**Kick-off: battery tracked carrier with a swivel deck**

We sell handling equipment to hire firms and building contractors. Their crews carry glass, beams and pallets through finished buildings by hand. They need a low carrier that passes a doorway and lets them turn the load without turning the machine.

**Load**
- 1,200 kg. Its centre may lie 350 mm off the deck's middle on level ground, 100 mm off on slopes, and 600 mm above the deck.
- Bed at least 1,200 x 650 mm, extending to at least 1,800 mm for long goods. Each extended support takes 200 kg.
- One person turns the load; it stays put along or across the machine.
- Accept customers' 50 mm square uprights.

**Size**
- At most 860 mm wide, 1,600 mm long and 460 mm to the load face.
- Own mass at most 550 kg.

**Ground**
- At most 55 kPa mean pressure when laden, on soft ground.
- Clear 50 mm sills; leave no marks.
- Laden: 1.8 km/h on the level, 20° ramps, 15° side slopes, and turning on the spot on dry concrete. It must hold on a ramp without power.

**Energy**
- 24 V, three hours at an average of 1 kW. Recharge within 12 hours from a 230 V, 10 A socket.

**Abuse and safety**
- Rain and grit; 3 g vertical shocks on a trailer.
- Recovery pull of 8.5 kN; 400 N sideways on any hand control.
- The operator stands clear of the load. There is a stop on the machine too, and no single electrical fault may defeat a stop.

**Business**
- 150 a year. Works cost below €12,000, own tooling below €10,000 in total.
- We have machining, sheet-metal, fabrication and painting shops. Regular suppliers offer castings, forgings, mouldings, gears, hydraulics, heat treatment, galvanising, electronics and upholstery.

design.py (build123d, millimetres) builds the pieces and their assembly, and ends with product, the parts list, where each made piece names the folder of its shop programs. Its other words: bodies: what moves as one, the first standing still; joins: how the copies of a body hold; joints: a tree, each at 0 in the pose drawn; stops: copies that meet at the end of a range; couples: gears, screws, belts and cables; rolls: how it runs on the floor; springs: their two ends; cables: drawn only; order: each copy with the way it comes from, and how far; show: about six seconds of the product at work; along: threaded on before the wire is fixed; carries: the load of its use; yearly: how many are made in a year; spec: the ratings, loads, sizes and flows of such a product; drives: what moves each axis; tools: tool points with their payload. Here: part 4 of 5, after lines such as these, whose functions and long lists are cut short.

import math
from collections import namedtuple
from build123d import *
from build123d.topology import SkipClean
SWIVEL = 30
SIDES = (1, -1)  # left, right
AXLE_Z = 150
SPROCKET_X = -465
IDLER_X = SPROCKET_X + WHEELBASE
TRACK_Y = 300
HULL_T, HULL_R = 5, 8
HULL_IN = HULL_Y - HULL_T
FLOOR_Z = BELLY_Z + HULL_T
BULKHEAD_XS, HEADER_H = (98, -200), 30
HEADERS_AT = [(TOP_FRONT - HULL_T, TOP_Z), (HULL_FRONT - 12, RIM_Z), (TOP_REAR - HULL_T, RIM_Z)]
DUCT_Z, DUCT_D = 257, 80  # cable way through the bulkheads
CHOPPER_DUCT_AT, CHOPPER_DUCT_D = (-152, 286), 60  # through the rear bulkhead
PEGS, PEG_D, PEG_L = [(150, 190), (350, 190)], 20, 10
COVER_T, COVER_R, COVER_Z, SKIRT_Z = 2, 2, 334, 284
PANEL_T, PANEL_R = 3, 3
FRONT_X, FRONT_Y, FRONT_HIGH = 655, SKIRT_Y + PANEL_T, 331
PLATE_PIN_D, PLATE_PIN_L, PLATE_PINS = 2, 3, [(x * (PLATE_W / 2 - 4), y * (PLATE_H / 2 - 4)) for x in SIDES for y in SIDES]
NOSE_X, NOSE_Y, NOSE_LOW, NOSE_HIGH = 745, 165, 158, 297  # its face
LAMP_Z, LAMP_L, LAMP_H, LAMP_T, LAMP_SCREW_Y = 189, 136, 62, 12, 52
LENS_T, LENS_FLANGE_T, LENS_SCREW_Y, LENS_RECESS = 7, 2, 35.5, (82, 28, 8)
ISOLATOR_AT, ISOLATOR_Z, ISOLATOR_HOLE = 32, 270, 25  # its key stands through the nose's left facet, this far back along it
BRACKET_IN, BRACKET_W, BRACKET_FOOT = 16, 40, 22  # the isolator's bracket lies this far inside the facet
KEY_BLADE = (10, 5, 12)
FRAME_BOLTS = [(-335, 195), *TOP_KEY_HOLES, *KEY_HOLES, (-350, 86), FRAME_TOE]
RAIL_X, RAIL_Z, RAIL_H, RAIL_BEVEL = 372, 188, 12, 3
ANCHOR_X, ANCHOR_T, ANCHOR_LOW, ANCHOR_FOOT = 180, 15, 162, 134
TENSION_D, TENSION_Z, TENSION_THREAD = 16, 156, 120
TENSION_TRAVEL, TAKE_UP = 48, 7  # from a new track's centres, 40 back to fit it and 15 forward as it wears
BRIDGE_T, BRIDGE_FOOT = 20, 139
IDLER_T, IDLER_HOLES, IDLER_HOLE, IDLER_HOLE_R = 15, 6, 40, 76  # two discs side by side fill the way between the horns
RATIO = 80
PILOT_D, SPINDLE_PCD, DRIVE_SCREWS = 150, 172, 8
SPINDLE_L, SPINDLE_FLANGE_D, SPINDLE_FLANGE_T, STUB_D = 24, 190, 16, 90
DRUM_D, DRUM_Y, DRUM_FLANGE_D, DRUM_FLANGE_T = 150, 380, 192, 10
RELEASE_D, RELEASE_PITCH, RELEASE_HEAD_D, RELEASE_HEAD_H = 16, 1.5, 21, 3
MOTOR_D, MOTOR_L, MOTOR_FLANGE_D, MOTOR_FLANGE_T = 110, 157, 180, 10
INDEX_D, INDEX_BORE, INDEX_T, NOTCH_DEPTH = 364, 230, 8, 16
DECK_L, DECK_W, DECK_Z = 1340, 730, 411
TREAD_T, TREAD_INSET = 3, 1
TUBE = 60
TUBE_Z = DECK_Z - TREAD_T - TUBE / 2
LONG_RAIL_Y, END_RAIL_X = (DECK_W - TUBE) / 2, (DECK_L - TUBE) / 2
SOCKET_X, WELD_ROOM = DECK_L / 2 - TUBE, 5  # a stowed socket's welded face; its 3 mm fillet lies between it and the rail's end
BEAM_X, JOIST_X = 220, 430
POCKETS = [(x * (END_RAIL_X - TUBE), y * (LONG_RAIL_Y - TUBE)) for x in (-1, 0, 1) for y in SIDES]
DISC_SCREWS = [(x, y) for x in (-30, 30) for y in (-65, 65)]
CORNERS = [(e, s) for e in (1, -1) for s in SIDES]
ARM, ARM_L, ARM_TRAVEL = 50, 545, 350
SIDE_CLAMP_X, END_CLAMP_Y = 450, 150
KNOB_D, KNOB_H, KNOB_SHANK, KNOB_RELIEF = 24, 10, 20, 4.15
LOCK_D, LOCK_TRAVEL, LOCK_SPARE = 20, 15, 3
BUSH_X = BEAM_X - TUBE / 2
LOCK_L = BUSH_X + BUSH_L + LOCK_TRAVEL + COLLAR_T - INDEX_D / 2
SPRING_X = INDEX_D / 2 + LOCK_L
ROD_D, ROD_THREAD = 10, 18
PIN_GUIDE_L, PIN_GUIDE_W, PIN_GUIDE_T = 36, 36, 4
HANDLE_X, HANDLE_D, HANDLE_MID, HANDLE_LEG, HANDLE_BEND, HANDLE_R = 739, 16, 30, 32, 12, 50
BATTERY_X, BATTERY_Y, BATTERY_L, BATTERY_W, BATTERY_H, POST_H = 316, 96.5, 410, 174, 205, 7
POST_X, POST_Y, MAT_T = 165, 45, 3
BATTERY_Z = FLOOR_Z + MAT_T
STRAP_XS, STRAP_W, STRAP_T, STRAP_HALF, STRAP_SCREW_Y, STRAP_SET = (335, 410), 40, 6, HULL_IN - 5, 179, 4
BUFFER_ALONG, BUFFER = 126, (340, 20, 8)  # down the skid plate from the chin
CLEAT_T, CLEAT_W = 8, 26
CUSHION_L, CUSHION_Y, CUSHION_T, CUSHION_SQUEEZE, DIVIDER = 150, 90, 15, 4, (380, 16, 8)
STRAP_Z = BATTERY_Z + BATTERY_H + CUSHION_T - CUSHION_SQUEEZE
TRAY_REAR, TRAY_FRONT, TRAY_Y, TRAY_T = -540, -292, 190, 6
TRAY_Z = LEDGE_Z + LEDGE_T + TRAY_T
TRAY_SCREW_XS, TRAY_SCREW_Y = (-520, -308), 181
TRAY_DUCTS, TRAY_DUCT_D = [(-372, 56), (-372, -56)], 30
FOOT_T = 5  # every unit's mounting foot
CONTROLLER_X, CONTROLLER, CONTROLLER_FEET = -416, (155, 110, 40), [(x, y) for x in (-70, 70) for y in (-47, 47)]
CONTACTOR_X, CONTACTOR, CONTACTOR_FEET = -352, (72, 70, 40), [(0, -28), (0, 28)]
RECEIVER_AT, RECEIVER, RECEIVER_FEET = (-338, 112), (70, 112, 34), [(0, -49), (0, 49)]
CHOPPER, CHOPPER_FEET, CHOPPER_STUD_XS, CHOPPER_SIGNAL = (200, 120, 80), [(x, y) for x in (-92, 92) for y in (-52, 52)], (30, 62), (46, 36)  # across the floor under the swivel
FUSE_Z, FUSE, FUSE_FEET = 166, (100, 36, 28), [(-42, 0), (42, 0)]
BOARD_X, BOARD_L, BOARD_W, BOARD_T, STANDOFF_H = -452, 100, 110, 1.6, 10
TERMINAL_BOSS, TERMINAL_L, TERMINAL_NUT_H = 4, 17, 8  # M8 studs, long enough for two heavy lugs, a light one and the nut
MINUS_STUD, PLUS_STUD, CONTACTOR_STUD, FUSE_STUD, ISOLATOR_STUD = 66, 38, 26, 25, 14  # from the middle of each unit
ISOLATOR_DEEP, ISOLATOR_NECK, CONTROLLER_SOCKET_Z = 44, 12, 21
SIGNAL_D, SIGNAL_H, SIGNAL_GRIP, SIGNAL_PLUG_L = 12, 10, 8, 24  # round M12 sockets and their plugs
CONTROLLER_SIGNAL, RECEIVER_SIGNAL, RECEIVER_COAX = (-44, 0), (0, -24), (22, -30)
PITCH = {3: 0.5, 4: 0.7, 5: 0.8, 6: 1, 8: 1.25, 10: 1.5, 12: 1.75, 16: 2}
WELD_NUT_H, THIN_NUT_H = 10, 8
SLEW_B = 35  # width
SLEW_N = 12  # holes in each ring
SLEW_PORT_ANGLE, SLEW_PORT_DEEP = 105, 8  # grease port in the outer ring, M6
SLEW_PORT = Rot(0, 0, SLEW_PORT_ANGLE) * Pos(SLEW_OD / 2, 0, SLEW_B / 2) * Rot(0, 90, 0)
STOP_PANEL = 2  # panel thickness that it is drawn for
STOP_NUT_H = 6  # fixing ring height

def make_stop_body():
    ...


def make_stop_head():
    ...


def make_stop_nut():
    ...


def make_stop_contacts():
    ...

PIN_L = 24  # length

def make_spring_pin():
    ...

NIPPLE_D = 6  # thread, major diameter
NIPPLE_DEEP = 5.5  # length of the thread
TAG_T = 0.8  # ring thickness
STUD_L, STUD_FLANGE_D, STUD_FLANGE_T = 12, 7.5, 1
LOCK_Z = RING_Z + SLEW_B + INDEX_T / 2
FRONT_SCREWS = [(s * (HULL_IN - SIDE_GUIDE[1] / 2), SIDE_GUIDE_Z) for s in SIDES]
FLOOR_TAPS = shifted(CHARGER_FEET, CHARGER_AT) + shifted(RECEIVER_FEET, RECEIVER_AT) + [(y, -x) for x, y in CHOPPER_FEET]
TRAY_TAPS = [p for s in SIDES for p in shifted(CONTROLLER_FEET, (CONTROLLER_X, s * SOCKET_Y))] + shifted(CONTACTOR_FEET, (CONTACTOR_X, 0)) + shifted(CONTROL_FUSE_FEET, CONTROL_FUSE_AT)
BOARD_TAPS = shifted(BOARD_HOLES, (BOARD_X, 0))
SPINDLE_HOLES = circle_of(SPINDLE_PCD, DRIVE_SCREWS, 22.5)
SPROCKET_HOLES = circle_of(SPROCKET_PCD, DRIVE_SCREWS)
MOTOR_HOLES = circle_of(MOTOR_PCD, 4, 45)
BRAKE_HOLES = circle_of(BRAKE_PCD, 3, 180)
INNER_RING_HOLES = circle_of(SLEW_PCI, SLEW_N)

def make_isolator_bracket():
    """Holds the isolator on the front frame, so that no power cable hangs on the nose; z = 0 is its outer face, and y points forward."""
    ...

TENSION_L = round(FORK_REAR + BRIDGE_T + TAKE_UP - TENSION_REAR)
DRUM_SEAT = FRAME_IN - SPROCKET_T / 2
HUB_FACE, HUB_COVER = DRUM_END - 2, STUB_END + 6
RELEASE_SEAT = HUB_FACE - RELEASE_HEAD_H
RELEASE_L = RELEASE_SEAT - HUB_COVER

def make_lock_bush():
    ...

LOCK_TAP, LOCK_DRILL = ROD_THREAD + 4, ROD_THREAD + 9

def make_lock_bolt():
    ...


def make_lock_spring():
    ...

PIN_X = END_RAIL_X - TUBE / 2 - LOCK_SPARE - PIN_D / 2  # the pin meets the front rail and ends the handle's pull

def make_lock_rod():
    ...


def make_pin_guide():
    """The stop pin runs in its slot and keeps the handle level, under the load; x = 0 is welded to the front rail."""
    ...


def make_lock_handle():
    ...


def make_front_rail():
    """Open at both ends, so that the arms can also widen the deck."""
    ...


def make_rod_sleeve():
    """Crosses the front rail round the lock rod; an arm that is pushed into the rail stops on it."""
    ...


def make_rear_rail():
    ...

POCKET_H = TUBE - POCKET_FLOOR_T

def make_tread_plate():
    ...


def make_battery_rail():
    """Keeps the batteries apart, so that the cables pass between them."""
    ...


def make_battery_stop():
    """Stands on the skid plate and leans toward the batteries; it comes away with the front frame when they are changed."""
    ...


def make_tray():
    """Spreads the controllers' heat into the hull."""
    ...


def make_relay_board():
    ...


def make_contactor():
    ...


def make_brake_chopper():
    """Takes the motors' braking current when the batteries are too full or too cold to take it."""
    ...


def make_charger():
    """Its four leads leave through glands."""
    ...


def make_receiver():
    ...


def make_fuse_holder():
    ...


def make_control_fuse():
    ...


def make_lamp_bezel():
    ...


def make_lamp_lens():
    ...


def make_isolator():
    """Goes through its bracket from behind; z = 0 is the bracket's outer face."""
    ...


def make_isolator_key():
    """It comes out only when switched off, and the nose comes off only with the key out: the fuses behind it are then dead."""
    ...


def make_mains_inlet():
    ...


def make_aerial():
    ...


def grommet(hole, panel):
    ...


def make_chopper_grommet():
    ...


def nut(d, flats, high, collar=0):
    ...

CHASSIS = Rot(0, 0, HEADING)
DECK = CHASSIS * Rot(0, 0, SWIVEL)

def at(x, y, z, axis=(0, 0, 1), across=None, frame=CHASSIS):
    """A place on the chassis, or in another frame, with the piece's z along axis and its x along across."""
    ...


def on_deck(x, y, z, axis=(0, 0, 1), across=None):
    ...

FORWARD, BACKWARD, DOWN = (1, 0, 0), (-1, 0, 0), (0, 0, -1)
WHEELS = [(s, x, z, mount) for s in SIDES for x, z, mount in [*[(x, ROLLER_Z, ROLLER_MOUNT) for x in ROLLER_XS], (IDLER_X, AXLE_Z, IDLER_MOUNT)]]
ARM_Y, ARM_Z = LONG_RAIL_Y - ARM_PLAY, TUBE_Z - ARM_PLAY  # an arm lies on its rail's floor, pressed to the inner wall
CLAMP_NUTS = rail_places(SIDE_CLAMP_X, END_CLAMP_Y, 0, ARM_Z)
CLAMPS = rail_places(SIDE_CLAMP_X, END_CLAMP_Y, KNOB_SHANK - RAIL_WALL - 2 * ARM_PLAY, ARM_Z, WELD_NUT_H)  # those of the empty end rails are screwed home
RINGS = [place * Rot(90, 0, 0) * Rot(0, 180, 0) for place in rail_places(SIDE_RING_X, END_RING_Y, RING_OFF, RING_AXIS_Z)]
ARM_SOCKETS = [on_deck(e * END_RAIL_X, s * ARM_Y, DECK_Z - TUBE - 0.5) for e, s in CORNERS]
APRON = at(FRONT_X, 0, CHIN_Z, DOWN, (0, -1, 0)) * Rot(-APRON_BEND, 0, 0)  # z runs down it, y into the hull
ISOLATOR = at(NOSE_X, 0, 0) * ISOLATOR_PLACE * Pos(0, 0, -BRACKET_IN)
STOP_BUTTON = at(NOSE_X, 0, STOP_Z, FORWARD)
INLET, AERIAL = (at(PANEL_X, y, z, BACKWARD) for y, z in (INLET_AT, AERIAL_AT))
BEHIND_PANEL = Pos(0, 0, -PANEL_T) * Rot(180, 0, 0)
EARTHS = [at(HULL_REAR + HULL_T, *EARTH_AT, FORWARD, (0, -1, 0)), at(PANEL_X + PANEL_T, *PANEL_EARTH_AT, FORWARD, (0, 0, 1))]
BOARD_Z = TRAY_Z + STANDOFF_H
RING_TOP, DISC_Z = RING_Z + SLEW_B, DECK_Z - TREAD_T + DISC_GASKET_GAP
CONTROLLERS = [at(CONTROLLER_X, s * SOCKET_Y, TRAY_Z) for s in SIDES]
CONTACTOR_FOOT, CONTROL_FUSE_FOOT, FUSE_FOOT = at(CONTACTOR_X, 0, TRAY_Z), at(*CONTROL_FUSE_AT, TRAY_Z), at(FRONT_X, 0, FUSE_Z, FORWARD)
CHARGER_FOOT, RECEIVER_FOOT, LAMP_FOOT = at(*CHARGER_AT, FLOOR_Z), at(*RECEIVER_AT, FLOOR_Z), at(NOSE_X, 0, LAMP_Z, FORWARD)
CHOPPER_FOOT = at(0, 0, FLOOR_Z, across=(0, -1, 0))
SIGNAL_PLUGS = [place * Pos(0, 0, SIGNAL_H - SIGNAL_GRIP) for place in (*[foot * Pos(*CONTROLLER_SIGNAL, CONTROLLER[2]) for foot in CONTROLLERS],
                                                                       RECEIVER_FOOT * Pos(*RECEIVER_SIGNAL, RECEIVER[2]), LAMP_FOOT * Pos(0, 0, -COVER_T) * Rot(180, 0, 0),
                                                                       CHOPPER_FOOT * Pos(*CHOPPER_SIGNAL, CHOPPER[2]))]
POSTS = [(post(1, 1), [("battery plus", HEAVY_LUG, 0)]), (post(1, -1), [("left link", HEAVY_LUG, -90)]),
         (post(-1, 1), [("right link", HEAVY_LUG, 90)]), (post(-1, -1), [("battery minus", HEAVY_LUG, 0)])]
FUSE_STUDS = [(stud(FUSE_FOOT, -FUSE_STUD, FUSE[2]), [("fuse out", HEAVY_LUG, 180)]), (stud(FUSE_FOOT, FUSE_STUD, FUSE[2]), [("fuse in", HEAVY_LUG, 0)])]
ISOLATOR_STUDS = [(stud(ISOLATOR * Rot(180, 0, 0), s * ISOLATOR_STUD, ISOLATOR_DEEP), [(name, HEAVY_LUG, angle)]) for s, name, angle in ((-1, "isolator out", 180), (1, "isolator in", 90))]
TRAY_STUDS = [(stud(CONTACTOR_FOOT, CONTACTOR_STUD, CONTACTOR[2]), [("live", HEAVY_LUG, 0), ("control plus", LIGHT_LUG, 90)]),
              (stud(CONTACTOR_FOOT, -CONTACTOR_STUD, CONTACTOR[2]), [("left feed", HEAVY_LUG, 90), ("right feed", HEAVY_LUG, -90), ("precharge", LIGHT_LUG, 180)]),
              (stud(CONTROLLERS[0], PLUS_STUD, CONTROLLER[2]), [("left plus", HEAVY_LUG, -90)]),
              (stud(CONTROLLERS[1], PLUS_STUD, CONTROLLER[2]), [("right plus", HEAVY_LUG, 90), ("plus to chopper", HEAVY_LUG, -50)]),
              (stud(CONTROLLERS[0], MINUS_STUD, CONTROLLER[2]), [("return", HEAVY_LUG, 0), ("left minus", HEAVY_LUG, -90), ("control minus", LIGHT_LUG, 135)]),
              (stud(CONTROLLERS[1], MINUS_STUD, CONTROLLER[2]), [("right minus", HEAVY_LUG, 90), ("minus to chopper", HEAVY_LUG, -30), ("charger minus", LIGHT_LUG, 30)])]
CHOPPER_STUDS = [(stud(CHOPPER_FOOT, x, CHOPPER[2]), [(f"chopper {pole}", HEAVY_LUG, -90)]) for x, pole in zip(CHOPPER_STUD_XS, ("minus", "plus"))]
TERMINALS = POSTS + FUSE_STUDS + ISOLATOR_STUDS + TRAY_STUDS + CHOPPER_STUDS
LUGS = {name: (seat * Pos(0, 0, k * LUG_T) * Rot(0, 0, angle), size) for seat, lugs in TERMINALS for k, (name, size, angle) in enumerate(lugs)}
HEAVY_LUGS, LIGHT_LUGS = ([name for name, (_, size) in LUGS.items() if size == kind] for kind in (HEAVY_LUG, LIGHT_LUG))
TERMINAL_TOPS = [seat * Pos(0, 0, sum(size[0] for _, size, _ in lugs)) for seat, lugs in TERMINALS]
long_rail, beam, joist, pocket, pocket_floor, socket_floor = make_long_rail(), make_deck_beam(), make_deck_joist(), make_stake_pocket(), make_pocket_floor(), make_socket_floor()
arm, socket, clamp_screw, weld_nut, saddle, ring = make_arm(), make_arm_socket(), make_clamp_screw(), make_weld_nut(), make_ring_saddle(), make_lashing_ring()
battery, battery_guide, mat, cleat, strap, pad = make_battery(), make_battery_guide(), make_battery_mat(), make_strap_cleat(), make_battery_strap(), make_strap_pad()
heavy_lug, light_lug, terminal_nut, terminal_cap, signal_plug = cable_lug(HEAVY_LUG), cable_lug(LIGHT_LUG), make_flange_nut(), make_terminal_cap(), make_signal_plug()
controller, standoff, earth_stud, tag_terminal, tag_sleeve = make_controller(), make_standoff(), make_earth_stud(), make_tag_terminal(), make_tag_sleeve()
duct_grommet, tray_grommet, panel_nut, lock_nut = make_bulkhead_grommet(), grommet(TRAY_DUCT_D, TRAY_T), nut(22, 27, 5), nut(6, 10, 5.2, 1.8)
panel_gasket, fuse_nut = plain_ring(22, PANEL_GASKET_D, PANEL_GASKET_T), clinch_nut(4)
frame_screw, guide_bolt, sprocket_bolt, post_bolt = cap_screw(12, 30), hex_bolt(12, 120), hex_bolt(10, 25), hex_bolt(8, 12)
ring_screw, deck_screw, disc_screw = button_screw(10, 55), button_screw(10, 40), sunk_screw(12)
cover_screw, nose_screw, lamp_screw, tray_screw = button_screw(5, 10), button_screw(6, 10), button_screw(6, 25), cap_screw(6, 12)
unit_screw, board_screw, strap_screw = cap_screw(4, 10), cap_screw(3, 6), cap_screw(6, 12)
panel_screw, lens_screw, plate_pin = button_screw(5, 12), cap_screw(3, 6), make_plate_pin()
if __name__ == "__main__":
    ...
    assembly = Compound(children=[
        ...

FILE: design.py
        *[on_deck(x, y, DISC_Z) * disc_screw for x, y in DISC_SCREWS],  # Disc screw

        *[on_deck(0, s * LONG_RAIL_Y, TUBE_Z, across=(s, 0, 0)) * long_rail for s in SIDES],  # Long rail
        on_deck(END_RAIL_X, 0, TUBE_Z, across=(0, -1, 0)) * make_front_rail(),  # Front rail-1
        on_deck(END_RAIL_X - TUBE / 2, 0, LOCK_Z, FORWARD) * make_rod_sleeve(),  # Rod sleeve-1
        on_deck(-END_RAIL_X, 0, TUBE_Z, across=(0, 1, 0)) * make_rear_rail(),  # Rear rail-1
        *[on_deck(e * BEAM_X, 0, TUBE_Z, across=(0, 1, 0)) * beam for e in SIDES],  # Deck beam
        *[on_deck(e * JOIST_X, 0, TUBE_Z, across=(0, 1, 0)) * joist for e in SIDES],  # Deck joist
        *[on_deck(x, y, DECK_Z - TREAD_T - POCKET_H) * pocket for x, y in POCKETS],  # Stake pocket
        *[on_deck(x, y, TUBE_Z - TUBE / 2) * pocket_floor for x, y in POCKETS],  # Pocket floor
        on_deck(0, 0, DECK_Z - TREAD_T) * make_tread_plate(),  # Tread plate-1
        *[place * weld_nut for place in CLAMP_NUTS],  # Weld nut
        *[place * clamp_screw for place in CLAMPS],  # Clamp screw
        *[place * saddle for place in RINGS],  # Ring saddle
        *[place * ring for place in RINGS],  # Lashing ring
        *[on_deck(e * (SOCKET_X - ARM_L), s * ARM_Y, ARM_Z, (0, 0, e * s), (e, 0, 0)) * arm for e, s in CORNERS],  # Arm
        *[place * socket for place in ARM_SOCKETS],  # Arm socket
        *[place * socket_floor for place in ARM_SOCKETS],  # Socket floor
        on_deck(BUSH_X, 0, LOCK_Z, FORWARD) * make_lock_bush(),  # Lock bush-1
        on_deck(INDEX_D / 2, 0, LOCK_Z, FORWARD) * make_lock_bolt(),  # Lock bolt-1
        on_deck(SPRING_X, 0, LOCK_Z, FORWARD) * make_lock_spring(),  # Lock spring-1
        on_deck(PIN_X, 0, LOCK_Z + PIN_L / 2, across=(0, 1, 0)) * make_spring_pin(),  # Stop pin-1
        on_deck(END_RAIL_X - TUBE / 2, 0, LOCK_Z - ROD_D / 2 - 1 - PIN_GUIDE_T) * make_pin_guide(),  # Pin guide-1
        on_deck(SPRING_X - ROD_THREAD, 0, LOCK_Z, FORWARD) * make_lock_rod(),  # Lock rod-1
        on_deck(HANDLE_X, 0, LOCK_Z) * make_lock_handle(),  # Lock handle-1

        at(BATTERY_X, 0, FLOOR_Z) * make_battery_rail(),  # Battery rail-1
        *[at(FRONT_X - PANEL_T, y, z) * battery_guide for y, z in FRONT_SCREWS],  # Battery guide
        APRON * Pos(0, PANEL_T + HULL_T, BUFFER_ALONG) * make_battery_stop(),  # Battery stop-1
        *[at(BATTERY_X, s * BATTERY_Y, FLOOR_Z) * mat for s in SIDES],  # Battery mat
        *[at(BATTERY_X, s * BATTERY_Y, BATTERY_Z) * battery for s in SIDES],  # Battery
        *[at(sum(STRAP_XS) / 2, s * HULL_IN, STRAP_Z - CLEAT_T, across=(s, 0, 0)) * cleat for s in SIDES],  # Strap cleat
        *[at(x, 0, STRAP_Z) * strap for x in STRAP_XS],  # Battery strap
        *[at(x, s * CUSHION_Y, STRAP_Z - CUSHION_T) * pad for x in STRAP_XS for s in SIDES],  # Strap pad
        *[at(x, s * STRAP_SCREW_Y, STRAP_Z + STRAP_T) * strap_screw for s in SIDES for x in STRAP_XS],  # Strap screw
        *[LUGS[name][0] * heavy_lug for name in HEAVY_LUGS],  # Cable lug
        *[LUGS[name][0] * light_lug for name in LIGHT_LUGS],  # Wire lug
        *[place * post_bolt for place in TERMINAL_TOPS[:len(POSTS)]],  # Post bolt
        *[place * terminal_nut for place in TERMINAL_TOPS[len(POSTS):]],  # Terminal nut
        *[place * terminal_cap for place in TERMINAL_TOPS],  # Terminal cap
        *[place * signal_plug for place in SIGNAL_PLUGS],  # Signal plug
        *[at(x, 0, DUCT_Z, FORWARD) * duct_grommet for x in BULKHEAD_XS],  # Bulkhead grommet
        at(BULKHEAD_XS[1], *CHOPPER_DUCT_AT, FORWARD) * make_chopper_grommet(),  # Chopper grommet-1
        at(0, 0, TRAY_Z - TRAY_T) * make_tray(),  # Tray-1
        *[at(x, s * TRAY_SCREW_Y, TRAY_Z) * tray_screw for x in TRAY_SCREW_XS for s in SIDES],  # Tray screw
        *[at(x, y, TRAY_Z - TRAY_T) * tray_grommet for x, y in TRAY_DUCTS],  # Tray grommet
        *[place * controller for place in CONTROLLERS],  # Motor controller
        CONTACTOR_FOOT * make_contactor(),  # Contactor-1
        CONTROL_FUSE_FOOT * make_control_fuse(),  # Control fuse-1
        CHARGER_FOOT * make_charger(),  # Charger-1
        RECEIVER_FOOT * make_receiver(),  # Radio receiver-1
        CHOPPER_FOOT * make_brake_chopper(),  # Brake chopper-1
        FUSE_FOOT * make_fuse_holder(),  # Main fuse-1
        *[at(x, y, TRAY_Z + FOOT_T) * unit_screw for x, y in TRAY_TAPS],  # Unit screw
        *[at(x, y, FLOOR_Z + FOOT_T) * unit_screw for x, y in FLOOR_TAPS],  # Unit screw
        *[at(FRONT_X + FOOT_T, y, FUSE_Z, FORWARD) * unit_screw for y, _ in FUSE_FEET],  # Unit screw
        *[at(x, y, TRAY_Z) * standoff for x, y in BOARD_TAPS],  # Standoff
        at(BOARD_X, 0, BOARD_Z) * make_relay_board(),  # Relay board-1
        *[at(x, y, BOARD_Z + BOARD_T) * board_screw for x, y in BOARD_TAPS],  # Board screw
        LAMP_FOOT * make_lamp_bezel(),  # Lamp bezel-1
        LAMP_FOOT * make_lamp_lens(),  # Lamp lens-1
        *[LAMP_FOOT * Pos(s * LENS_SCREW_Y, 0, LAMP_T - LENS_T + LENS_FLANGE_T) * lens_screw for s in SIDES],  # Lens screw
        *[at(NOSE_X + LAMP_T, s * LAMP_SCREW_Y, LAMP_Z, FORWARD) * lamp_screw for s in SIDES],  # Lamp screw
        *[at(NOSE_X - COVER_T, s * LAMP_SCREW_Y, LAMP_Z, BACKWARD) * lock_nut for s in SIDES],  # Lamp nut
        ISOLATOR * make_isolator_bracket(),  # Isolator bracket-1
        ISOLATOR * make_isolator(),  # Isolator-1
        ISOLATOR * Pos(0, 0, ISOLATOR_NECK) * make_isolator_key(),  # Isolator key-1
        ISOLATOR * Pos(0, 0, BRACKET_IN - COVER_T) * grommet(ISOLATOR_HOLE, COVER_T),  # Key grommet-1
        INLET * make_mains_inlet(),  # Mains inlet-1
        *[place * panel_nut for place in (ISOLATOR, INLET * BEHIND_PANEL)],  # Panel nut
        INLET * panel_gasket,  # Panel gasket-1
        *[place * earth_stud for place in EARTHS],  # Earth stud
        *[place * Pos(0, 0, STUD_FLANGE_T) * tag_terminal for place in EARTHS],  # Earth terminal
        *[place * Pos(0, 0, STUD_FLANGE_T) * tag_sleeve for place in EARTHS],  # Earth sleeve
        *[place * Pos(0, 0, STUD_FLANGE_T + TAG_T) * lock_nut for place in EARTHS],  # Earth nut
        AERIAL * make_aerial(),  # Aerial-1
        AERIAL * BEHIND_PANEL * nut(12, 15, 4),  # Aerial nut-1
        STOP_BUTTON * make_stop_body(),  # Stop button body-1
        STOP_BUTTON * make_stop_head(),  # Stop button head-1
        STOP_BUTTON * Pos(0, 0, STOP_PANEL - COVER_T) * make_stop_nut(),  # Stop button nut-1
        STOP_BUTTON * make_stop_contacts(),  # Stop button contacts-1
    ])


# ---------------------------------------------------------------- product
def point(x, y, z, frame=CHASSIS):
    return [round(v, 3) for v in (frame * Pos(x, y, z)).position]


def way(x, y, z, frame=CHASSIS):
    return [round(v, 6) for v in ((frame * Pos(*Vector(x, y, z).normalized())).position - frame.position)]


def copies(name, numbers):
    return [f"{name}-{n}" for n in numbers]


def share(name, each, k):
    """The k-th set of that many copies."""
    return copies(name, range(k * each + 1, (k + 1) * each + 1))


def made(name, material, finish, **more):
    return {name: {"folder": name.lower().replace(" ", "_"), "material": material, "finish": finish, **more}}


def unit(name, material, finish, grams, **more):
    return {"bought": name, "material": material, "finish": finish, "grams": grams, **more}


def tapped(d, places, top, bottom):
    return [{"male": False, "d": d, "pitch": PITCH[d], "from": [x, y, top], "to": [x, y, bottom]} for x, y in places]


def thread(male, d, pitch, top, bottom):
    return [{"male": male, "d": d, "pitch": pitch, "from": [0, 0, top], "to": [0, 0, bottom]}]


def studs(xs, top, way=1):
    return [{"male": True, "d": 8, "pitch": PITCH[8], "from": [x, 0, way * (top + TERMINAL_BOSS)], "to": [x, 0, way * (top + TERMINAL_BOSS + TERMINAL_L)]} for x in xs]


def signal_thread(x, y, top, way=1):
    return [{"male": True, "d": SIGNAL_D, "pitch": 1, "from": [x, y, way * top], "to": [x, y, way * (top + SIGNAL_H)]}]


S235, S355, DC01, FREE_CUTTING, WEAR_PLATE = "mild steel S235", "structural steel S355", "steel DC01", "free-cutting steel 11SMnPb30", "wear steel 450 HB"
RED, BLACK, DECK_GREY, ZINC, GALVANISED, DARK = "#c8141e paint", "#181818 paint", "#737478 paint", "zinc steel", "galvanised steel", "blackened steel"
GEARBOX = "planetary track gearbox 80:1, three stages, 1000 N m, with taper roller hub bearings, face seal and towing release"
MOTOR = "permanent-magnet traction motor 24 V 1.6 kW, 3000 rpm (4000 with weakened field), 5.1 N m at 72 A (12.7 at 180 A peak), with sine-cosine encoder and thermistor"
BRAKE = "spring-applied brake 8 N m, 24 V, bore 19, 103 x 42.8"
WHEEL_BEARING = "sealed ball bearing 6205-2RS C3, 25 x 52 x 15"
IDLER_BEARING = "sealed ball bearing 6306-2RS C3, 30 x 72 x 19, static 16 kN"
SLEWING_RING = "bolted crossed roller bearing 160 x 295 x 35, static 173 kN, with lip seals on both sides and an M6 grease port"
STOP_SWITCH = "emergency stop button 22 mm, 40 mm head, twist release, 2 NC"
RING_TERMINAL = "crimp ring terminal M6, blue, 1.5-2.5 mm2"
LASHING, LAMP = "weld-on lashing ring 8 mm with saddle, 500 daN", "LED work lamp 24 V 6 W"

pieces = {
    **made("Hull pan", S355, RED), **made("Hull side", S355, RED), **made("Bulkhead", S355, RED), **made("Header", S355, RED), **made("Top plate", S355, RED), **made("Ring pad", S355, RED),
    **made("Frame boss", S355, RED), **made("Frame peg", S355, RED), **made("Ledge", S355, RED), **made("Tow eye", S355, RED), **made("Tow gusset", S355, RED), **made("Slope plate", S355, RED),
    **made("Front frame", S235, BLACK), **made("Nose lug", S235, BLACK), **made("Rear panel", S235, BLACK), **made("Front cover", DC01, RED), **made("Rear cover", DC01, RED), **made("Nose", DC01, RED),
    **made("Window", "PC", "black plastic"), **made("Window rail", DC01, RED), **made("Cover gasket", "foam", "black foam"), **made("Rear gasket", "foam", "black foam"),
    **made("Rating plate", "aluminium 5052-H32", "aluminium"),

    **made("Back plate", S355, BLACK), **made("Left shroud", S235, BLACK), **made("Right shroud", S235, BLACK), **made("Shroud doubler", S235, BLACK), **made("End plate", S355, BLACK),
    **made("Anchor plate", S355, BLACK), **made("Fork rail", S355, BLACK), **made("Fork cheek", WEAR_PLATE, ZINC), **made("Fork bridge", S355, ZINC),
    **made("Tension screw", S355, ZINC, threads=thread(True, TENSION_D, PITCH[TENSION_D], TENSION_L, TENSION_L - TENSION_THREAD)), **made("Tension head", S355, ZINC),
    **made("Track guide", "HDPE", "black plastic"), **made("Guide sleeve", S355, ZINC),
    **made("Roller", "steel C45", ZINC), **made("Roller axle", "steel C45", ZINC), **made("Idler axle", "steel C45", ZINC), **made("Wheel spacer", FREE_CUTTING, ZINC),
    **made("Idler hub", "steel C45", ZINC), **made("Idler disc", WEAR_PLATE, ZINC), **made("Sprocket", WEAR_PLATE, BLACK), **made("Motor seal", "foam", "black foam"),
    **made("Index ring", S355, ZINC), **made("Hub flange", S355, BLACK), **made("Hub plate", S355, BLACK), **made("Centre disc", "aluminium 5052-H32", DECK_GREY),
    **made("Long rail", S355, BLACK), **made("Front rail", S355, BLACK), **made("Rear rail", S355, BLACK), **made("Deck beam", S355, BLACK), **made("Deck joist", S355, BLACK),
    **made("Stake pocket", S355, BLACK), **made("Pocket floor", S235, BLACK), **made("Tread plate", S235, DECK_GREY),
    **made("Arm", S355, GALVANISED), **made("Arm socket", S355, GALVANISED), **made("Socket floor", S235, GALVANISED), **made("Clamp screw", FREE_CUTTING, ZINC),
    **made("Lock bush", S355, BLACK), **made("Rod sleeve", S355, BLACK), **made("Lock bolt", "steel C45", ZINC), **made("Lock spring", "stainless steel 304", "stainless steel"),
    **made("Pin guide", S355, BLACK), **made("Lock rod", "alloy steel 42CrMo4", ZINC, threads=thread(True, ROD_D, PITCH[10], 0, ROD_THREAD)), **made("Lock handle", S235, ZINC),
    **made("Battery mat", "rubber EPDM", "black rubber"), **made("Strap pad", "foam", "black foam"), **made("Battery rail", S235, RED), **made("Battery guide", S235, RED), **made("Battery stop", S235, BLACK),
    **made("Strap cleat", S355, RED), **made("Battery strap", S235, ZINC), **made("Tray", "aluminium 5052-H32", "aluminium"), **made("Relay board", "FR4", "green"),
    **made("Skid plate", S355, BLACK), **made("Skid ledge", S235, RED), **made("Rear bulkhead", S355, RED), **made("Isolator bracket", S235, BLACK), **made("Disc gasket", "foam", "black foam"),
    **made("Idler spacer", FREE_CUTTING, ZINC), **made("Axle shim", "stainless steel 304", "stainless steel"), **made("Spring plate", S355, ZINC),

    "Track": unit("non-marking rubber track 180 x 72 x 37, forged links and steel cord", "rubber", "#c4c2c0 rubber", 25000),
    "Gearbox spindle": unit(GEARBOX, "ductile iron", BLACK, 8000, threads=tapped(10, SPINDLE_HOLES, 0, SPINDLE_FLANGE_T) + tapped(8, MOTOR_HOLES, -SPINDLE_L, 20 - SPINDLE_L)),
    "Gearbox hub": unit(GEARBOX, "ductile iron", BLACK, 10000, threads=tapped(10, SPROCKET_HOLES, DRUM_SEAT, DRUM_SEAT - DRUM_FLANGE_T) + thread(False, RELEASE_D, RELEASE_PITCH, RELEASE_SEAT, HUB_COVER)),
    "Gearbox release screw": unit(GEARBOX, "alloy steel 42CrMo4", DARK, 20, threads=thread(True, RELEASE_D, RELEASE_PITCH, 0, -RELEASE_L)),
    "Gearbox sun shaft": unit(GEARBOX, "case-hardening steel 16MnCr5", "steel", 700),
    "Motor housing": unit(MOTOR, "cast iron", BLACK, 4500, threads=tapped(5, BRAKE_HOLES, -MOTOR_L, 14 - MOTOR_L)),
    "Motor stator": unit(MOTOR, "laminated silicon steel and copper", "copper", 3800),
    "Motor rotor": unit(MOTOR, "steel with neodymium magnets", "steel", 1850),
    "Motor encoder": unit(MOTOR, "glass-epoxy board", "green plastic", 30),
    "Motor plug": unit("keyed motor plug, 3 x 180 A peak and 8 signal pins", "PA6-GF30", "orange plastic", 70),
    "Brake body": unit(BRAKE, S235, ZINC, 1008), "Brake plate": unit(BRAKE, S235, "nitrided grey steel", 348),
    "Brake rotor": unit(BRAKE, "steel hub, aluminium disc with linings", "black linings", 144),
    "Slewing outer ring": unit(SLEWING_RING, "bearing steel", "ground steel", 6546,
                               threads=[{"male": False, "d": NIPPLE_D, "pitch": PITCH[NIPPLE_D], "from": point(0, 0, 0, SLEW_PORT), "to": point(0, 0, -SLEW_PORT_DEEP, SLEW_PORT)}]),
    "Slewing inner ring": unit(SLEWING_RING, "bearing steel", "ground steel", 4854, threads=tapped(10, INNER_RING_HOLES, SLEW_B, 0)),
    "Ring saddle": unit(LASHING, S355, BLACK, 60), "Lashing ring": unit(LASHING, S355, BLACK, 70),
    "Weld nut": unit("hexagon weld nut DIN 929 M12", S235, BLACK, 14, threads=thread(False, 12, PITCH[12], WELD_NUT_H, 0)),
    "Stop pin": unit("slotted spring pin ISO 8752 4 x 24, heavy duty, 11.24 kN", "spring steel", "oiled spring steel", 1.411),
    "Recoil spring": unit("polyurethane rubber spring ISO 10069-1, 63 x 17 x 50, 90 Shore A, 21 kN at 12.5 mm", "polyurethane rubber", "red rubber", 175),
    "Swivel seal": unit("V-ring V-220L, NBR", "rubber NBR", "black rubber", 25),
    "Grease nipple": unit("grease nipple M6, DIN 71412 A, straight", "zinc steel", ZINC, 3.1, threads=thread(True, NIPPLE_D, PITCH[NIPPLE_D], -NIPPLE_DEEP, 0)),
    "Cover pad": unit("self-adhesive nylon washer M5, 5.3 x 15 x 1.2", "PA6", "black plastic", 0.2),
    "Plate pin": unit("grooved pin 2 x 3, round head, steel, ISO 8746", "cold-heading steel C10C", ZINC, 0.15),
    "Bearing inner ring": unit(WHEEL_BEARING, "bearing steel", "ground steel", 43), "Bearing outer ring": unit(WHEEL_BEARING, "bearing steel", "ground steel", 87),
    "Idler bearing inner ring": unit(IDLER_BEARING, "bearing steel", "ground steel", 115), "Idler bearing outer ring": unit(IDLER_BEARING, "bearing steel", "ground steel", 235),

    "Battery": unit("LiFePO4 battery 12.8 V 160 Ah, 200 A, for series use, with protection circuit (BMS) and thermistor, M8 terminals", "ABS case, prismatic cells", "light grey plastic", 19000,
                    threads=tapped(8, [(POST_X, s * POST_Y) for s in SIDES], BATTERY_H + POST_H, BATTERY_H + POST_H - 16)),
    "Cable lug": unit("tubular cable lug 35 mm2 M8, with shrink sleeve", "copper", "tinned copper", 18),
    "Wire lug": unit("tubular cable lug 1.5-2.5 mm2 M8, with shrink sleeve", "copper", "tinned copper", 4),
    "Terminal nut": unit("serrated flange nut M8, class 8, zinc plated, DIN 6923", S235, ZINC, 7.86, threads=thread(False, 8, PITCH[8], TERMINAL_NUT_H, 0)),
    "Terminal cap": unit("insulating cap for an M8 terminal", "rubber EPDM", "black rubber", 7),
    "Signal plug": unit("keyed round plug M12 x 1, moulded onto its lead, IP67", "brass pins and coupling nut, TPU", "black plastic", 10, threads=thread(False, SIGNAL_D, 1, 0, SIGNAL_GRIP)),
    "Motor controller": unit("traction motor controller 24 V, 80 A (200 A peak), CAN, encoder, enable and thermal switch inputs, 2 A brake output, and contactor output that waits for the pre-charge",
                             "aluminium", "dark grey plastic", 1100, threads=studs((MINUS_STUD, PLUS_STUD), CONTROLLER[2]) + signal_thread(*CONTROLLER_SIGNAL, CONTROLLER[2])),
    "Contactor": unit("main contactor 24 V coil 12 W, 200 A, with mirror contact", "PBT-GF30 V0", "black plastic", 450, threads=studs((CONTACTOR_STUD, -CONTACTOR_STUD), CONTACTOR[2])),
    "Brake chopper": unit("brake chopper with 0.25 Ohm resistor and thermal switch, for 24 V, on at 28.8 V, 3.3 kW for 60 s, IP65", "aluminium", "aluminium", 3200,
                          threads=studs(CHOPPER_STUD_XS, CHOPPER[2]) + signal_thread(*CHOPPER_SIGNAL, CHOPPER[2])),
    "Charger": unit("sealed LiFePO4 battery charger 230 V to 24 V 16 A, 500 W, with fuse and drive-inhibit contact", "aluminium", "blue paint", 1800),
    "Radio receiver": unit("radio remote-control receiver 24 V 3 W, CAN, with two safety stop contacts, start output and lamp output", "PC", "yellow plastic", 300,
                           threads=signal_thread(*RECEIVER_SIGNAL, RECEIVER[2])),
    "Main fuse": unit("covered fuse block 32 V, with a 200 A and a 20 A fuse", "PBT-GF30 V0", "black plastic", 120, threads=studs((FUSE_STUD, -FUSE_STUD), FUSE[2])),
    "Control fuse": unit("covered blade fuse holder 32 V, with a 5 A fuse and two screw terminals", "PBT-GF30 V0", "black plastic", 25),
    "Isolator": unit("battery isolator switch 24 V 250 A, IP67, for a removable key", "PA6-GF30", "black plastic", 150,
                     threads=thread(True, 22, 1.5, ISOLATOR_NECK, -PANEL_T) + studs((ISOLATOR_STUD, -ISOLATOR_STUD), ISOLATOR_DEEP, -1)),
    "Isolator key": unit("removable key for a battery isolator", "PA6-GF30", "black plastic", 10),
    "Mains inlet": unit("sealed panel inlet 230 V 10 A, three poles, IP67", "PA6-GF30 V0", "blue plastic", 30, threads=thread(True, 22, 1.5, -14, 0)),
    "Panel nut": unit("panel nut M22 x 1.5", "PA6-GF30", "black plastic", 3, threads=thread(False, 22, 1.5, 5, 0)),
    "Panel gasket": unit("flat sealing washer M22, 22 x 34 x 1.5", "rubber EPDM", "black rubber", 1),
    "Earth stud": unit("weld stud M6 x 12, ISO 13918 PT, steel 4.8, copper plated", S235, "copper plated steel", 2.29, threads=thread(True, 6, PITCH[6], STUD_FLANGE_T, STUD_L)),
    "Earth terminal": unit(RING_TERMINAL, "copper, tinned", "tin", 1.06), "Earth sleeve": unit(RING_TERMINAL, "pvc", "blue plastic", 0.09),
    "Aerial": unit("stub aerial 433 MHz, bulkhead mount", "TPE", "black rubber", 35, threads=thread(True, 12, 1, -14, 0)),
    "Aerial nut": unit("panel nut M12 x 1", "brass", "nickel", 3, threads=thread(False, 12, 1, 4, 0)),
    "Lamp bezel": unit(LAMP, "aluminium A380", BLACK, 150, threads=signal_thread(0, 0, COVER_T, -1) + tapped(3, [(s * LENS_SCREW_Y, 0) for s in SIDES], LAMP_T - LENS_T, 0)),
    "Lamp lens": unit(LAMP, "PC", "white plastic", 15),
    "Stop button body": unit(STOP_SWITCH, "pa6", "black plastic", 14, threads=thread(True, 22, 1.5, -13, -0.5)),
    "Stop button head": unit(STOP_SWITCH, "pa6", "red plastic", 14),
    "Stop button nut": unit(STOP_SWITCH, "pa6", "grey plastic", 4, threads=thread(False, 22, 1.5, -STOP_PANEL - STOP_NUT_H, -STOP_PANEL)),
    "Stop button contacts": unit(STOP_SWITCH, "pa6", "grey plastic", 28),
    "Bulkhead grommet": unit("split multi-cable grommet for an 80 mm hole, 5 mm panel", "rubber EPDM", "black rubber", 35),
    "Chopper grommet": unit("split multi-cable grommet for a 60 mm hole, 5 mm panel", "rubber EPDM", "black rubber", 20),
    "Key grommet": unit("rubber grommet for a 25 mm hole, 2 mm panel", "rubber EPDM", "black rubber", 2),
    "Tray grommet": unit("rubber grommet for a 30 mm hole, 6 mm panel", "rubber EPDM", "black rubber", 4),
    "Standoff": unit("hexagon standoff M3 x 10, male and female", "brass", "brass", 2, threads=thread(True, 3, 0.5, 0, -6) + thread(False, 3, 0.5, STANDOFF_H, STANDOFF_H - 7)),

    **{name: {"bought": size} for name, size in {
        "Frame screw": "ISO4762 M12x30", "Guide bolt": "ISO4017 M12x120", "Jam nut": "ISO4035 M16", "Nose nut": "CLINCH M6", "Fuse nut": "CLINCH M4", "Earth nut": "ISO7040 M6",
        "Axle washer": "ISO7089 M16", "Tension washer": "ISO7089 M16", "Axle nut": "ISO7040 M16", "Hub screw": "ISO4762 M6x40", "Gearbox screw": "ISO4762 M10x25", "Sprocket bolt": "ISO4017 M10x25",
        "Motor screw": "ISO4762 M8x25", "Brake screw": "ISO4762 M5x55", "Ring screw": "ISO7380 M10x55", "Deck screw": "ISO7380 M10x40",
        "Nose screw": "ISO7380 M6x10", "Lamp screw": "ISO7380 M6x25", "Lamp nut": "ISO7040 M6", "Tray screw": "ISO4762 M6x12", "Strap screw": "ISO4762 M6x12",
        "Post bolt": "ISO4017 M8x12", "Unit screw": "ISO4762 M4x10", "Board screw": "ISO4762 M3x6", "Lens screw": "ISO4762 M3x6"}.items()},
    "Cover screw": {"bought": "ISO7380 M5x10", "finish": DARK}, "Panel screw": {"bought": "ISO7380 M5x12", "finish": DARK}, "Disc screw": {"bought": "ISO10642 M5x12", "finish": DARK},
}
for name in ("Axle nut", "Axle washer", "Tension washer", "Guide bolt", "Lamp screw", "Lens screw", "Nose screw"):
    pieces[name]["finish"] = ZINC
pieces["Clamp screw"]["threads"] = thread(True, 12, PITCH[12], -KNOB_SHANK, -KNOB_RELIEF)
pieces["Fork bridge"]["threads"] = thread(False, TENSION_D, PITCH[TENSION_D], BRIDGE_T, 0)
pieces["Lock bolt"]["threads"] = thread(False, ROD_D, PITCH[10], LOCK_L, LOCK_L - LOCK_TAP)

bodies, joints, couples, joins, drives, stops, order = {"hull": ["Hull pan-1"]}, [], [], [], [], [], []


def joint(name, kind, on, members, place, axis, **more):
    bodies[name] = members
    joints.append({"name": name, "type": kind, "on": on, "moves": name, "at": place, "axis": axis, **more})


def join(kind, one, others):
    joins.extend([one, other, kind] for other in others)


def put(names, direction=None, travel=None, frame=CHASSIS):
    step = {"put": [names] if isinstance(names, str) else names}
    return {**step, "from": way(*direction, frame), "travel": travel} if direction else step


def led(names, *moves, frame=CHASSIS):
    """Put in along several straight moves, given from its place outward."""
    return {**put(names), "path": [[round(a - b, 3) for a, b in zip(point(*move, frame), point(0, 0, 0, frame))] for move in moves]}


def group(name, *steps):
    return {"group": name, "steps": list(steps)}


UP = (0, 0, 1)
PORT, STARBOARD = (0, 1, 0), (0, -1, 0)


def connected(terminals, travel):
    """The steps that lay the lugs on terminals that point the same way, layer by layer, and tighten and cap them."""
    first, frame = TERMINALS.index(terminals[0]) + 1, terminals[0][0]
    numbers = range(first, first + len(terminals))
    copy_of = lambda name: f"Cable lug-{HEAVY_LUGS.index(name) + 1}" if name in HEAVY_LUGS else f"Wire lug-{LIGHT_LUGS.index(name) + 1}"
    layers = [[copy_of(lugs[k][0]) for _, lugs in terminals if k < len(lugs)] for k in range(max(len(lugs) for _, lugs in terminals))]
    return [put(names, UP, travel, frame) for names in (*layers, [fasteners[n - 1] for n in numbers], copies("Terminal cap", numbers))]


fasteners = share("Post bolt", len(POSTS), 0) + share("Terminal nut", len(TERMINALS) - len(POSTS), 0)


# Hull: MAG welded; ring pad, bosses and pegs are then milled and tapped, and it is powder coated as one; the earth stud is shot on and masked
join("weld", "Hull pan-1", ["Hull side-1", "Hull side-2", "Bulkhead-1", "Rear bulkhead-1", "Tow eye-1", "Tow gusset-1", "Battery rail-1", "Earth stud-1"])
join("weld", "Top plate-1", ["Hull side-1", "Hull side-2", "Bulkhead-1", "Rear bulkhead-1", "Header-1", "Header-3", "Ring pad-1"])
order += [put("Hull pan-1"), put("Tow eye-1", BACKWARD, 80), put("Tow gusset-1", UP, 280), put("Earth stud-1", FORWARD, 30)]
for k, s in enumerate(SIDES):
    standing = share("Frame boss", len(FRAME_BOLTS), k) + share("Frame peg", len(PEGS), k)
    join("weld", f"Hull side-{k + 1}", ["Bulkhead-1", "Rear bulkhead-1", *share("Header", len(HEADERS_AT), 0), "Slope plate-1", f"Ledge-{k + 1}", f"Skid ledge-{k + 1}",
                                         f"Battery guide-{k + 1}", f"Strap cleat-{k + 1}", *standing])
    order += [put(f"Hull side-{k + 1}", (0, s, 0), 60), put(f"Skid ledge-{k + 1}", UP, 270), put([f"Ledge-{k + 1}", f"Battery guide-{k + 1}"], UP, 200), put(f"Strap cleat-{k + 1}", UP, 60),
              put(standing, (0, s, 0), 50)]
order += [put(["Bulkhead-1", "Rear bulkhead-1"], UP, 280), put(share("Header", len(HEADERS_AT), 0), UP, 50), put("Battery rail-1", FORWARD, 560), put("Top plate-1", UP, 40), put("Ring pad-1", UP, 30),
          put("Slope plate-1", UP, 70), put("Bulkhead grommet-1", FORWARD, 570), put(["Bulkhead grommet-2", "Chopper grommet-1"], BACKWARD, 40)]

# Running gear and drives
for k, (s, hand) in enumerate(zip(SIDES, ("left", "right"))):
    n, out, inward, track_y = k + 1, (0, s, 0), (0, -s, 0), s * TRACK_Y
    shell, back, fork_cheeks, rails = f"{hand.title()} shroud-1", f"Back plate-{n}", share("Fork cheek", 2, k), share("Fork rail", 2, k)
    sprocket_axis = point(SPROCKET_X, track_y, AXLE_Z)
    anchors, jam_nuts, spring_plates = (share(name, 2, k) for name in ("Anchor plate", "Jam nut", "Spring plate"))
    screw = [f"Tension screw-{n}", f"Tension head-{n}"]
    join("weld", back, [shell, f"End plate-{n}", *anchors, rails[1]])
    join("weld", shell, [f"End plate-{n}", f"Shroud doubler-{n}", *anchors, rails[0]])
    join("weld", f"Fork bridge-{n}", fork_cheeks)
    join("weld", screw[0], screw[1:])
    join("glue", f"Hull side-{n}", [f"Motor seal-{n}"])  # self-adhesive
    join("press", f"Motor housing-{n}", [f"Motor plug-{n}"])
    join("press", f"Motor controller-{n}", [f"Motor plug-{n + 2}"])
    joint(f"{hand} sprocket", "hinge", "hull", [f"Gearbox hub-{n}", f"Gearbox release screw-{n}", f"Sprocket-{n}", *share("Sprocket bolt", DRIVE_SCREWS, k)], sprocket_axis, way(*PORT))
    joint(f"{hand} rotor", "hinge", "hull", [f"Motor rotor-{n}", f"Gearbox sun shaft-{n}", f"Brake rotor-{n}"], sprocket_axis, way(*PORT))
    couples.append({"follows": f"{hand} rotor", "drive": f"{hand} sprocket", "ratio": -RATIO, "between": [f"Gearbox sun shaft-{n}", f"Gearbox hub-{n}"], "unit": True})
    drives.append({"joint": f"{hand} sprocket", "by": [f"Motor stator-{n}", f"Motor rotor-{n}"], "rated": 375, "peak": 935, "speed": 300, "brake": True})
    joint(f"{hand} tension screw", "hinge", "hull", [*screw, *jam_nuts], point(ANCHOR_X, track_y, TENSION_Z), way(*FORWARD),
          range=[360 * travel / PITCH[TENSION_D] for travel in (-TAKE_UP, TENSION_TRAVEL)], holds_by=[jam_nuts[0], spring_plates[1]])  # the recoil spring presses them together
    joint(f"{hand} fork", "slide", "hull", [*fork_cheeks, f"Fork bridge-{n}"], point(IDLER_X, track_y, RAIL_Z), way(*FORWARD), range=[-TENSION_TRAVEL, TAKE_UP])
    couples.append({"follows": f"{hand} fork", "drive": f"{hand} tension screw", "ratio": -PITCH[TENSION_D] / 360, "between": [f"Fork bridge-{n}", f"Tension screw-{n}"]})
    stops.append({"joint": f"{hand} fork", "at": -TENSION_TRAVEL, "between": [fork_cheeks[0], rails[0]]})
    steps = [put(back), put(rails[1], out, 30), group(f"{hand} shroud", put(shell), put(rails[0], inward, 130), put(f"Shroud doubler-{n}", out, 20)), put(f"@{hand} shroud", out, 140),
             put(anchors, DOWN, 170), put(f"End plate-{n}", BACKWARD, 260),
             group(f"{hand} tension screw", put(screw[0]), put(screw[1], BACKWARD, 30), put(f"Tension washer-{n}", FORWARD, 700)), put(f"@{hand} tension screw", BACKWARD, 950),
             *[put(name, FORWARD, 340) for name in (spring_plates[0], f"Recoil spring-{n}", spring_plates[1], *jam_nuts)],
             group(f"{hand} fork", put(f"Fork bridge-{n}"), put(fork_cheeks[0], out, 30), put(fork_cheeks[1], inward, 30)), put(f"@{hand} fork", FORWARD, 200),
             put(f"Track guide-{n}", UP, 80), put(share("Guide sleeve", 2, k), out, 130), put(share("Guide bolt", 2, k), out, 140)]
    for i in range(4):
        w = 4 * k + i
        _, x, z, _ = WHEELS[w]
        shims, washers, nuts = (share(name, 2, w) for name in ("Axle shim", "Axle washer", "Axle nut"))
        if x == IDLER_X:
            inner, outer, spacers = (share(name, 2, k) for name in ("Idler bearing inner ring", "Idler bearing outer ring", "Idler spacer"))
            name, carrier, wheel, axle = f"{hand} idler", f"{hand} fork", f"Idler hub-{n}", f"Idler axle-{n}"
            treads, hub_screws = share("Idler disc", 2, k), share("Hub screw", IDLER_HOLES, k)
            rim, rim_steps = treads + hub_screws, [put(treads[0], inward, 70), put(treads[1], inward, 70), put(hub_screws, inward, 70)]
            bodies[carrier] += [axle, *inner, *spacers, *shims, *washers, *nuts]
        else:
            inner, outer, spacers = (share(name, 2, 3 * k + i) for name in ("Bearing inner ring", "Bearing outer ring", "Wheel spacer"))
            name, carrier, wheel, axle = f"{hand} roller {i + 1}", "hull", f"Roller-{3 * k + i + 1}", f"Roller axle-{3 * k + i + 1}"
            treads, rim, rim_steps = [wheel], [], []
        joint(name, "hinge", carrier, [wheel, *rim, *outer], point(x, track_y, z), way(*PORT))
        couples.append({"follows": name, "drive": f"{hand} sprocket", "between": [treads[0], f"Sprocket-{n}"], "belt": f"Track-{n}"})
        join("press", wheel, outer)
        join("snap", axle, shims)
        # Each bearing is pressed in by its outer ring; the axle slides through the inner rings
        built = [put(wheel), *rim_steps, put([inner[1], outer[1]], inward, 60), put(axle, out, 160), put([inner[0], outer[0]], out, 80), put(spacers[0], out, 60), put(spacers[1], inward, 60)]
        clamped = [put(washers[0], out, 45), put(nuts[0], out, 45), put(washers[1], inward, 45), put(nuts[1], inward, 45)]
        if x == IDLER_X:
            idler = [group(name, *built, *clamped), put(f"@{name}", DOWN, 220)]  # lifted into the fork's slots with its nuts slack
        else:
            steps += [group(name, *built), put(f"@{name}", DOWN, 220), *clamped]
    steps += [put([f"Gearbox {part}-{n}" for part in ("spindle", "hub", "sun shaft", "release screw")], out, 160), put(share("Gearbox screw", DRIVE_SCREWS, k), inward, 50),
              put([f"Motor {part}-{n}" for part in ("housing", "stator", "rotor", "encoder")], inward, 60), put(share("Motor screw", 4, k), inward, 200),
              put([f"Brake {part}-{n}" for part in ("body", "plate", "rotor")], inward, 40), put(share("Brake screw", 3, k), inward, 75)]
    order += [put(f"Motor seal-{n}", out, 40), group(f"{hand} track frame", *steps), put(f"@{hand} track frame", out, 240), put(share("Frame screw", len(FRAME_BOLTS), k), out, 180),
              put(f"Sprocket-{n}", out, 110), put(share("Sprocket bolt", DRIVE_SCREWS, k), out, 110), *idler,
              put(share("Axle shim", 8, k), DOWN, 130)]  # with the frame screwed to the hull; the axles' nuts are then tightened

# Electrics and covers
join("weld", "Front frame-1", ["Nose lug-1", "Skid plate-1", "Isolator bracket-1"])
join("weld", "Skid plate-1", ["Battery stop-1"])
join("press", "Front frame-1", ["Nose nut-1", "Fuse nut-1", "Fuse nut-2", *share("Plate pin", len(PLATE_PINS), 0)])
join("glue", "Rear cover-1", ["Cover gasket-1"])  # self-adhesive
join("glue", "Rear panel-1", ["Rear gasket-1"])  # self-adhesive
join("weld", "Rear panel-1", ["Earth stud-2"])
join("weld", "Front cover-1", copies("Window rail", (1, 2)))  # spot welds
join("glue", "Front cover-1", ["Window-1"])  # bedded in sealant, on the rails too
front_pads, rear_pads, cheek_pads = (copies("Cover pad", numbers) for numbers in ((1, 2, 5, 6), (3, 4, 7, 8), (9, 10)))
for name, pads in (("Front cover-1", front_pads), ("Rear cover-1", rear_pads), ("Front frame-1", cheek_pads)):
    join("glue", name, pads)  # self-adhesive
joint("isolator key", "slide", "hull", ["Isolator key-1"], point(0, 0, ISOLATOR_NECK, ISOLATOR), way(*UP, ISOLATOR), range=[0, BRACKET_IN + KEY_BLADE[2]], loose=True)
join("glue", "Hull pan-1", copies("Battery mat", (1, 2)))
join("glue", "Lamp bezel-1", ["Lamp lens-1"])  # potted by its maker
for k in (0, 1):
    join("glue", f"Battery strap-{k + 1}", share("Strap pad", 2, k))  # self-adhesive
for n, name in enumerate(fasteners, 1):
    join("press", name, [f"Terminal cap-{n}"])
tray_units = len(TRAY_TAPS)
floor_units = tray_units + len(FLOOR_TAPS)
order += [
    led(["Earth terminal-1", "Earth sleeve-1"], (25, 0, 0), (0, 0, 90)), led("Earth nut-1", (25, 0, 0), (0, 0, 90)),
    put(["Charger-1", "Radio receiver-1", "Brake chopper-1"], UP, 290), put(copies("Unit screw", range(tray_units + 1, floor_units + 1)), UP, 290),
    put(copies("Signal plug", (3, 5)), UP, 240), *connected(CHOPPER_STUDS, 200), led(copies("Motor plug", (1, 2)), (15, 0, 0), (0, 0, 230)),
    group("tray", put("Tray-1"), put(copies("Tray grommet", (1, 2)), UP, 20), put(["Motor controller-1", "Motor controller-2", "Contactor-1", "Control fuse-1"], UP, 30),
          put(copies("Unit screw", range(1, tray_units + 1)), UP, 80), put(share("Standoff", 4, 0), UP, 80), put("Relay board-1", UP, 80), put(share("Board screw", 4, 0), UP, 80)),
    put("@tray", UP, 130), put(share("Tray screw", 4, 0), UP, 120),
    led(copies("Motor plug", (3, 4)), (10, 0, 0), (0, 0, 110)), put(copies("Signal plug", (1, 2)), UP, 70), *connected(TRAY_STUDS, 70),
    group("rear panel", put("Rear panel-1"), put("Earth stud-2", FORWARD, 30), put("Rear gasket-1", FORWARD, 30),
          put(["Earth terminal-2", "Earth sleeve-2"], FORWARD, 30), put("Earth nut-2", FORWARD, 30),
          put("Panel gasket-1", BACKWARD, 110), put(["Mains inlet-1", "Aerial-1"], BACKWARD, 110), put(["Panel nut-2", "Aerial nut-1"], FORWARD, 60)),
    put("@rear panel", BACKWARD, 80), put(copies("Panel screw", range(3, 7)), BACKWARD, 90),
    put(copies("Battery mat", (1, 2)), FORWARD, 550), put(copies("Battery", (1, 2)), FORWARD, 550),
    *[step for k in (0, 1) for step in (group(f"strap {k + 1}", put(f"Battery strap-{k + 1}"), put(share("Strap pad", 2, k), DOWN, 20)), put(f"@strap {k + 1}", UP, 70))],
    put(share("Strap screw", 4, 0), UP, 60),
    # Isolator and fuse block are fitted to the front frame on the bench; the fuse's studs and, last, the batteries' posts are connected once it is on the hull
    group("front frame", put("Front frame-1"), put("Nose lug-1", DOWN, 70), put("Skid plate-1", BACKWARD, 220), put("Battery stop-1", UP, 280), put("Isolator bracket-1", FORWARD, 30),
          put(["Nose nut-1", "Fuse nut-1", "Fuse nut-2"], BACKWARD, 200), put("Rating plate-1", STARBOARD, 20), put(share("Plate pin", len(PLATE_PINS), 0), STARBOARD, 20),
          put(cheek_pads, BACKWARD, 160), put("Isolator-1", DOWN, 30, ISOLATOR), put("Panel nut-1", UP, 45, ISOLATOR), *connected(ISOLATOR_STUDS, 30),
          put("Main fuse-1", FORWARD, 90), put(copies("Unit screw", (floor_units + 1, floor_units + 2)), FORWARD, 90)),
    put("@front frame", FORWARD, 200), put(copies("Panel screw", (1, 2)), FORWARD, 30), put("Cover screw-9", PORT, 30), put("Cover screw-10", STARBOARD, 30),
    *connected(FUSE_STUDS, 60), *connected(POSTS, 60),
    group("nose", put("Nose-1"), put("Key grommet-1", UP, 20, ISOLATOR),
          put(["Lamp bezel-1", "Lamp lens-1"], FORWARD, 30), put(copies("Lens screw", (1, 2)) + copies("Lamp screw", (1, 2)), FORWARD, 40),
          put([*copies("Lamp nut", (1, 2)), "Signal plug-4"], BACKWARD, 110),
          put(["Stop button body-1", "Stop button head-1"], FORWARD, 40), put("Stop button nut-1", BACKWARD, 110), put("Stop button contacts-1", BACKWARD, 110)),
    put("@nose", FORWARD, 100), put(copies("Nose screw", (1, 2)), FORWARD, 110), put("Isolator key-1", UP, 50, ISOLATOR),
    group("front cover", put("Front cover-1"), put(copies("Window rail", (1, 2)), DOWN, 70), put("Window-1", FORWARD, 330), put(front_pads, DOWN, 40)), put("@front cover", UP, 70),
    group("rear cover", put("Rear cover-1"), put("Cover gasket-1", DOWN, 70), put(rear_pads, DOWN, 50)), put("@rear cover", UP, 70),
    *[put(share("Cover screw", 4, k), (0, s, 0), 30) for k, s in enumerate(SIDES)],
    {"put": copies("Track", (1, 2)), "in_place": "threaded"},  # each is levered over its sprocket and the drawn-back idler
]

# Deck: MAG welded in a jig, the tread plate stitched on from below
long_rails, cross_tubes = copies("Long rail", (1, 2)), ["Deck beam-1", "Deck beam-2", "Deck joist-1", "Deck joist-2"]
rail_of = [f"Long rail-{1 + (s < 0)}" for _, s in CORNERS] + ["Front rail-1" if e > 0 else "Rear rail-1" for e, _ in CORNERS]
outward = [(0, s, 0) for _, s in CORNERS] + [(e, 0, 0) for e, _ in CORNERS]
for name in long_rails:
    join("weld", name, cross_tubes)
for k, (x, y) in enumerate(POCKETS):
    join("weld", f"Stake pocket-{k + 1}", [f"Pocket floor-{k + 1}", f"Long rail-{1 + (y < 0)}", *(["Front rail-1" if x > 0 else "Rear rail-1"] if x else [])])
join("weld", "Hub plate-1", ["Deck beam-1", "Deck beam-2", "Hub flange-1"])
join("weld", "Tread plate-1", [*long_rails, "Front rail-1", "Rear rail-1", "Hub plate-1", *cross_tubes])
join("weld", "Deck beam-1", ["Lock bush-1"])
join("weld", "Lock rod-1", ["Lock handle-1"])
join("weld", "Front rail-1", ["Pin guide-1", "Rod sleeve-1"])
join("press", "Lock rod-1", ["Stop pin-1"])
join("press", "Hub flange-1", ["Swivel seal-1"])  # it holds by its stretch
join("glue", "Centre disc-1", ["Disc gasket-1"])  # self-adhesive
joint("swivel", "hinge", "hull",
      [*long_rails, *cross_tubes, "Front rail-1", "Rear rail-1", "Tread plate-1", "Hub plate-1", "Hub flange-1", "Centre disc-1", "Disc gasket-1", "Swivel seal-1",
       "Slewing inner ring-1", "Lock bush-1", "Lock spring-1", "Pin guide-1", "Rod sleeve-1",
       *share("Stake pocket", 6, 0), *share("Pocket floor", 6, 0), *share("Weld nut", 8, 0), *share("Ring saddle", 8, 0), *share("Deck screw", SLEW_N, 0), *share("Disc screw", 4, 0)],
      point(0, 0, RING_TOP), way(*UP), holds_by=["Lock bolt-1", "Index ring-1"])  # the sprung bolt rides on the ring until it drops into a notch
joint("lock", "slide", "swivel", ["Lock bolt-1", "Lock rod-1", "Lock handle-1", "Stop pin-1"], point(SPRING_X, 0, LOCK_Z, DECK), way(*FORWARD, DECK),
      range=[-LOCK_TRAVEL, LOCK_SPARE], after={"swivel": -SWIVEL})
stops += [{"joint": "lock", "at": -LOCK_TRAVEL, "between": ["Lock bolt-1", "Lock bush-1"]}, {"joint": "lock", "at": LOCK_SPARE, "between": ["Stop pin-1", "Front rail-1"]}]
for k in range(8):
    join("weld", rail_of[k], [f"Weld nut-{k + 1}", f"Ring saddle-{k + 1}"])
    joint(f"ring {k + 1}", "hinge", "swivel", [f"Lashing ring-{k + 1}"], point(0, 0, 0, RINGS[k]), way(1, 0, 0, RINGS[k]), slack=True)
    joint(f"clamp {k + 1}", "screw", "swivel", [f"Clamp screw-{k + 1}"], point(0, 0, 0, CLAMPS[k]), way(0, 0, 1, CLAMPS[k]), pitch=PITCH[12], range=[0, 360 * KNOB_SHANK / PITCH[12]], comes_out=True)
UNCLAMPED = 3.5 * 360  # the screw's point is out of the arm
for k, (e, s) in enumerate(CORNERS):
    join("weld", f"Arm socket-{k + 1}", [f"Arm-{k + 1}", f"Socket floor-{k + 1}"])
    joint(f"arm {k + 1}", "slide", "swivel", [f"Arm-{k + 1}", f"Arm socket-{k + 1}", f"Socket floor-{k + 1}"], point(e * SIDE_CLAMP_X, s * ARM_Y, ARM_Z, DECK), way(e, 0, 0, DECK),
          range=[0, ARM_TRAVEL], comes_out=True, after={f"clamp {k + 1}": UNCLAMPED}, holds_by=[f"Clamp screw-{k + 1}", f"Arm-{k + 1}"])
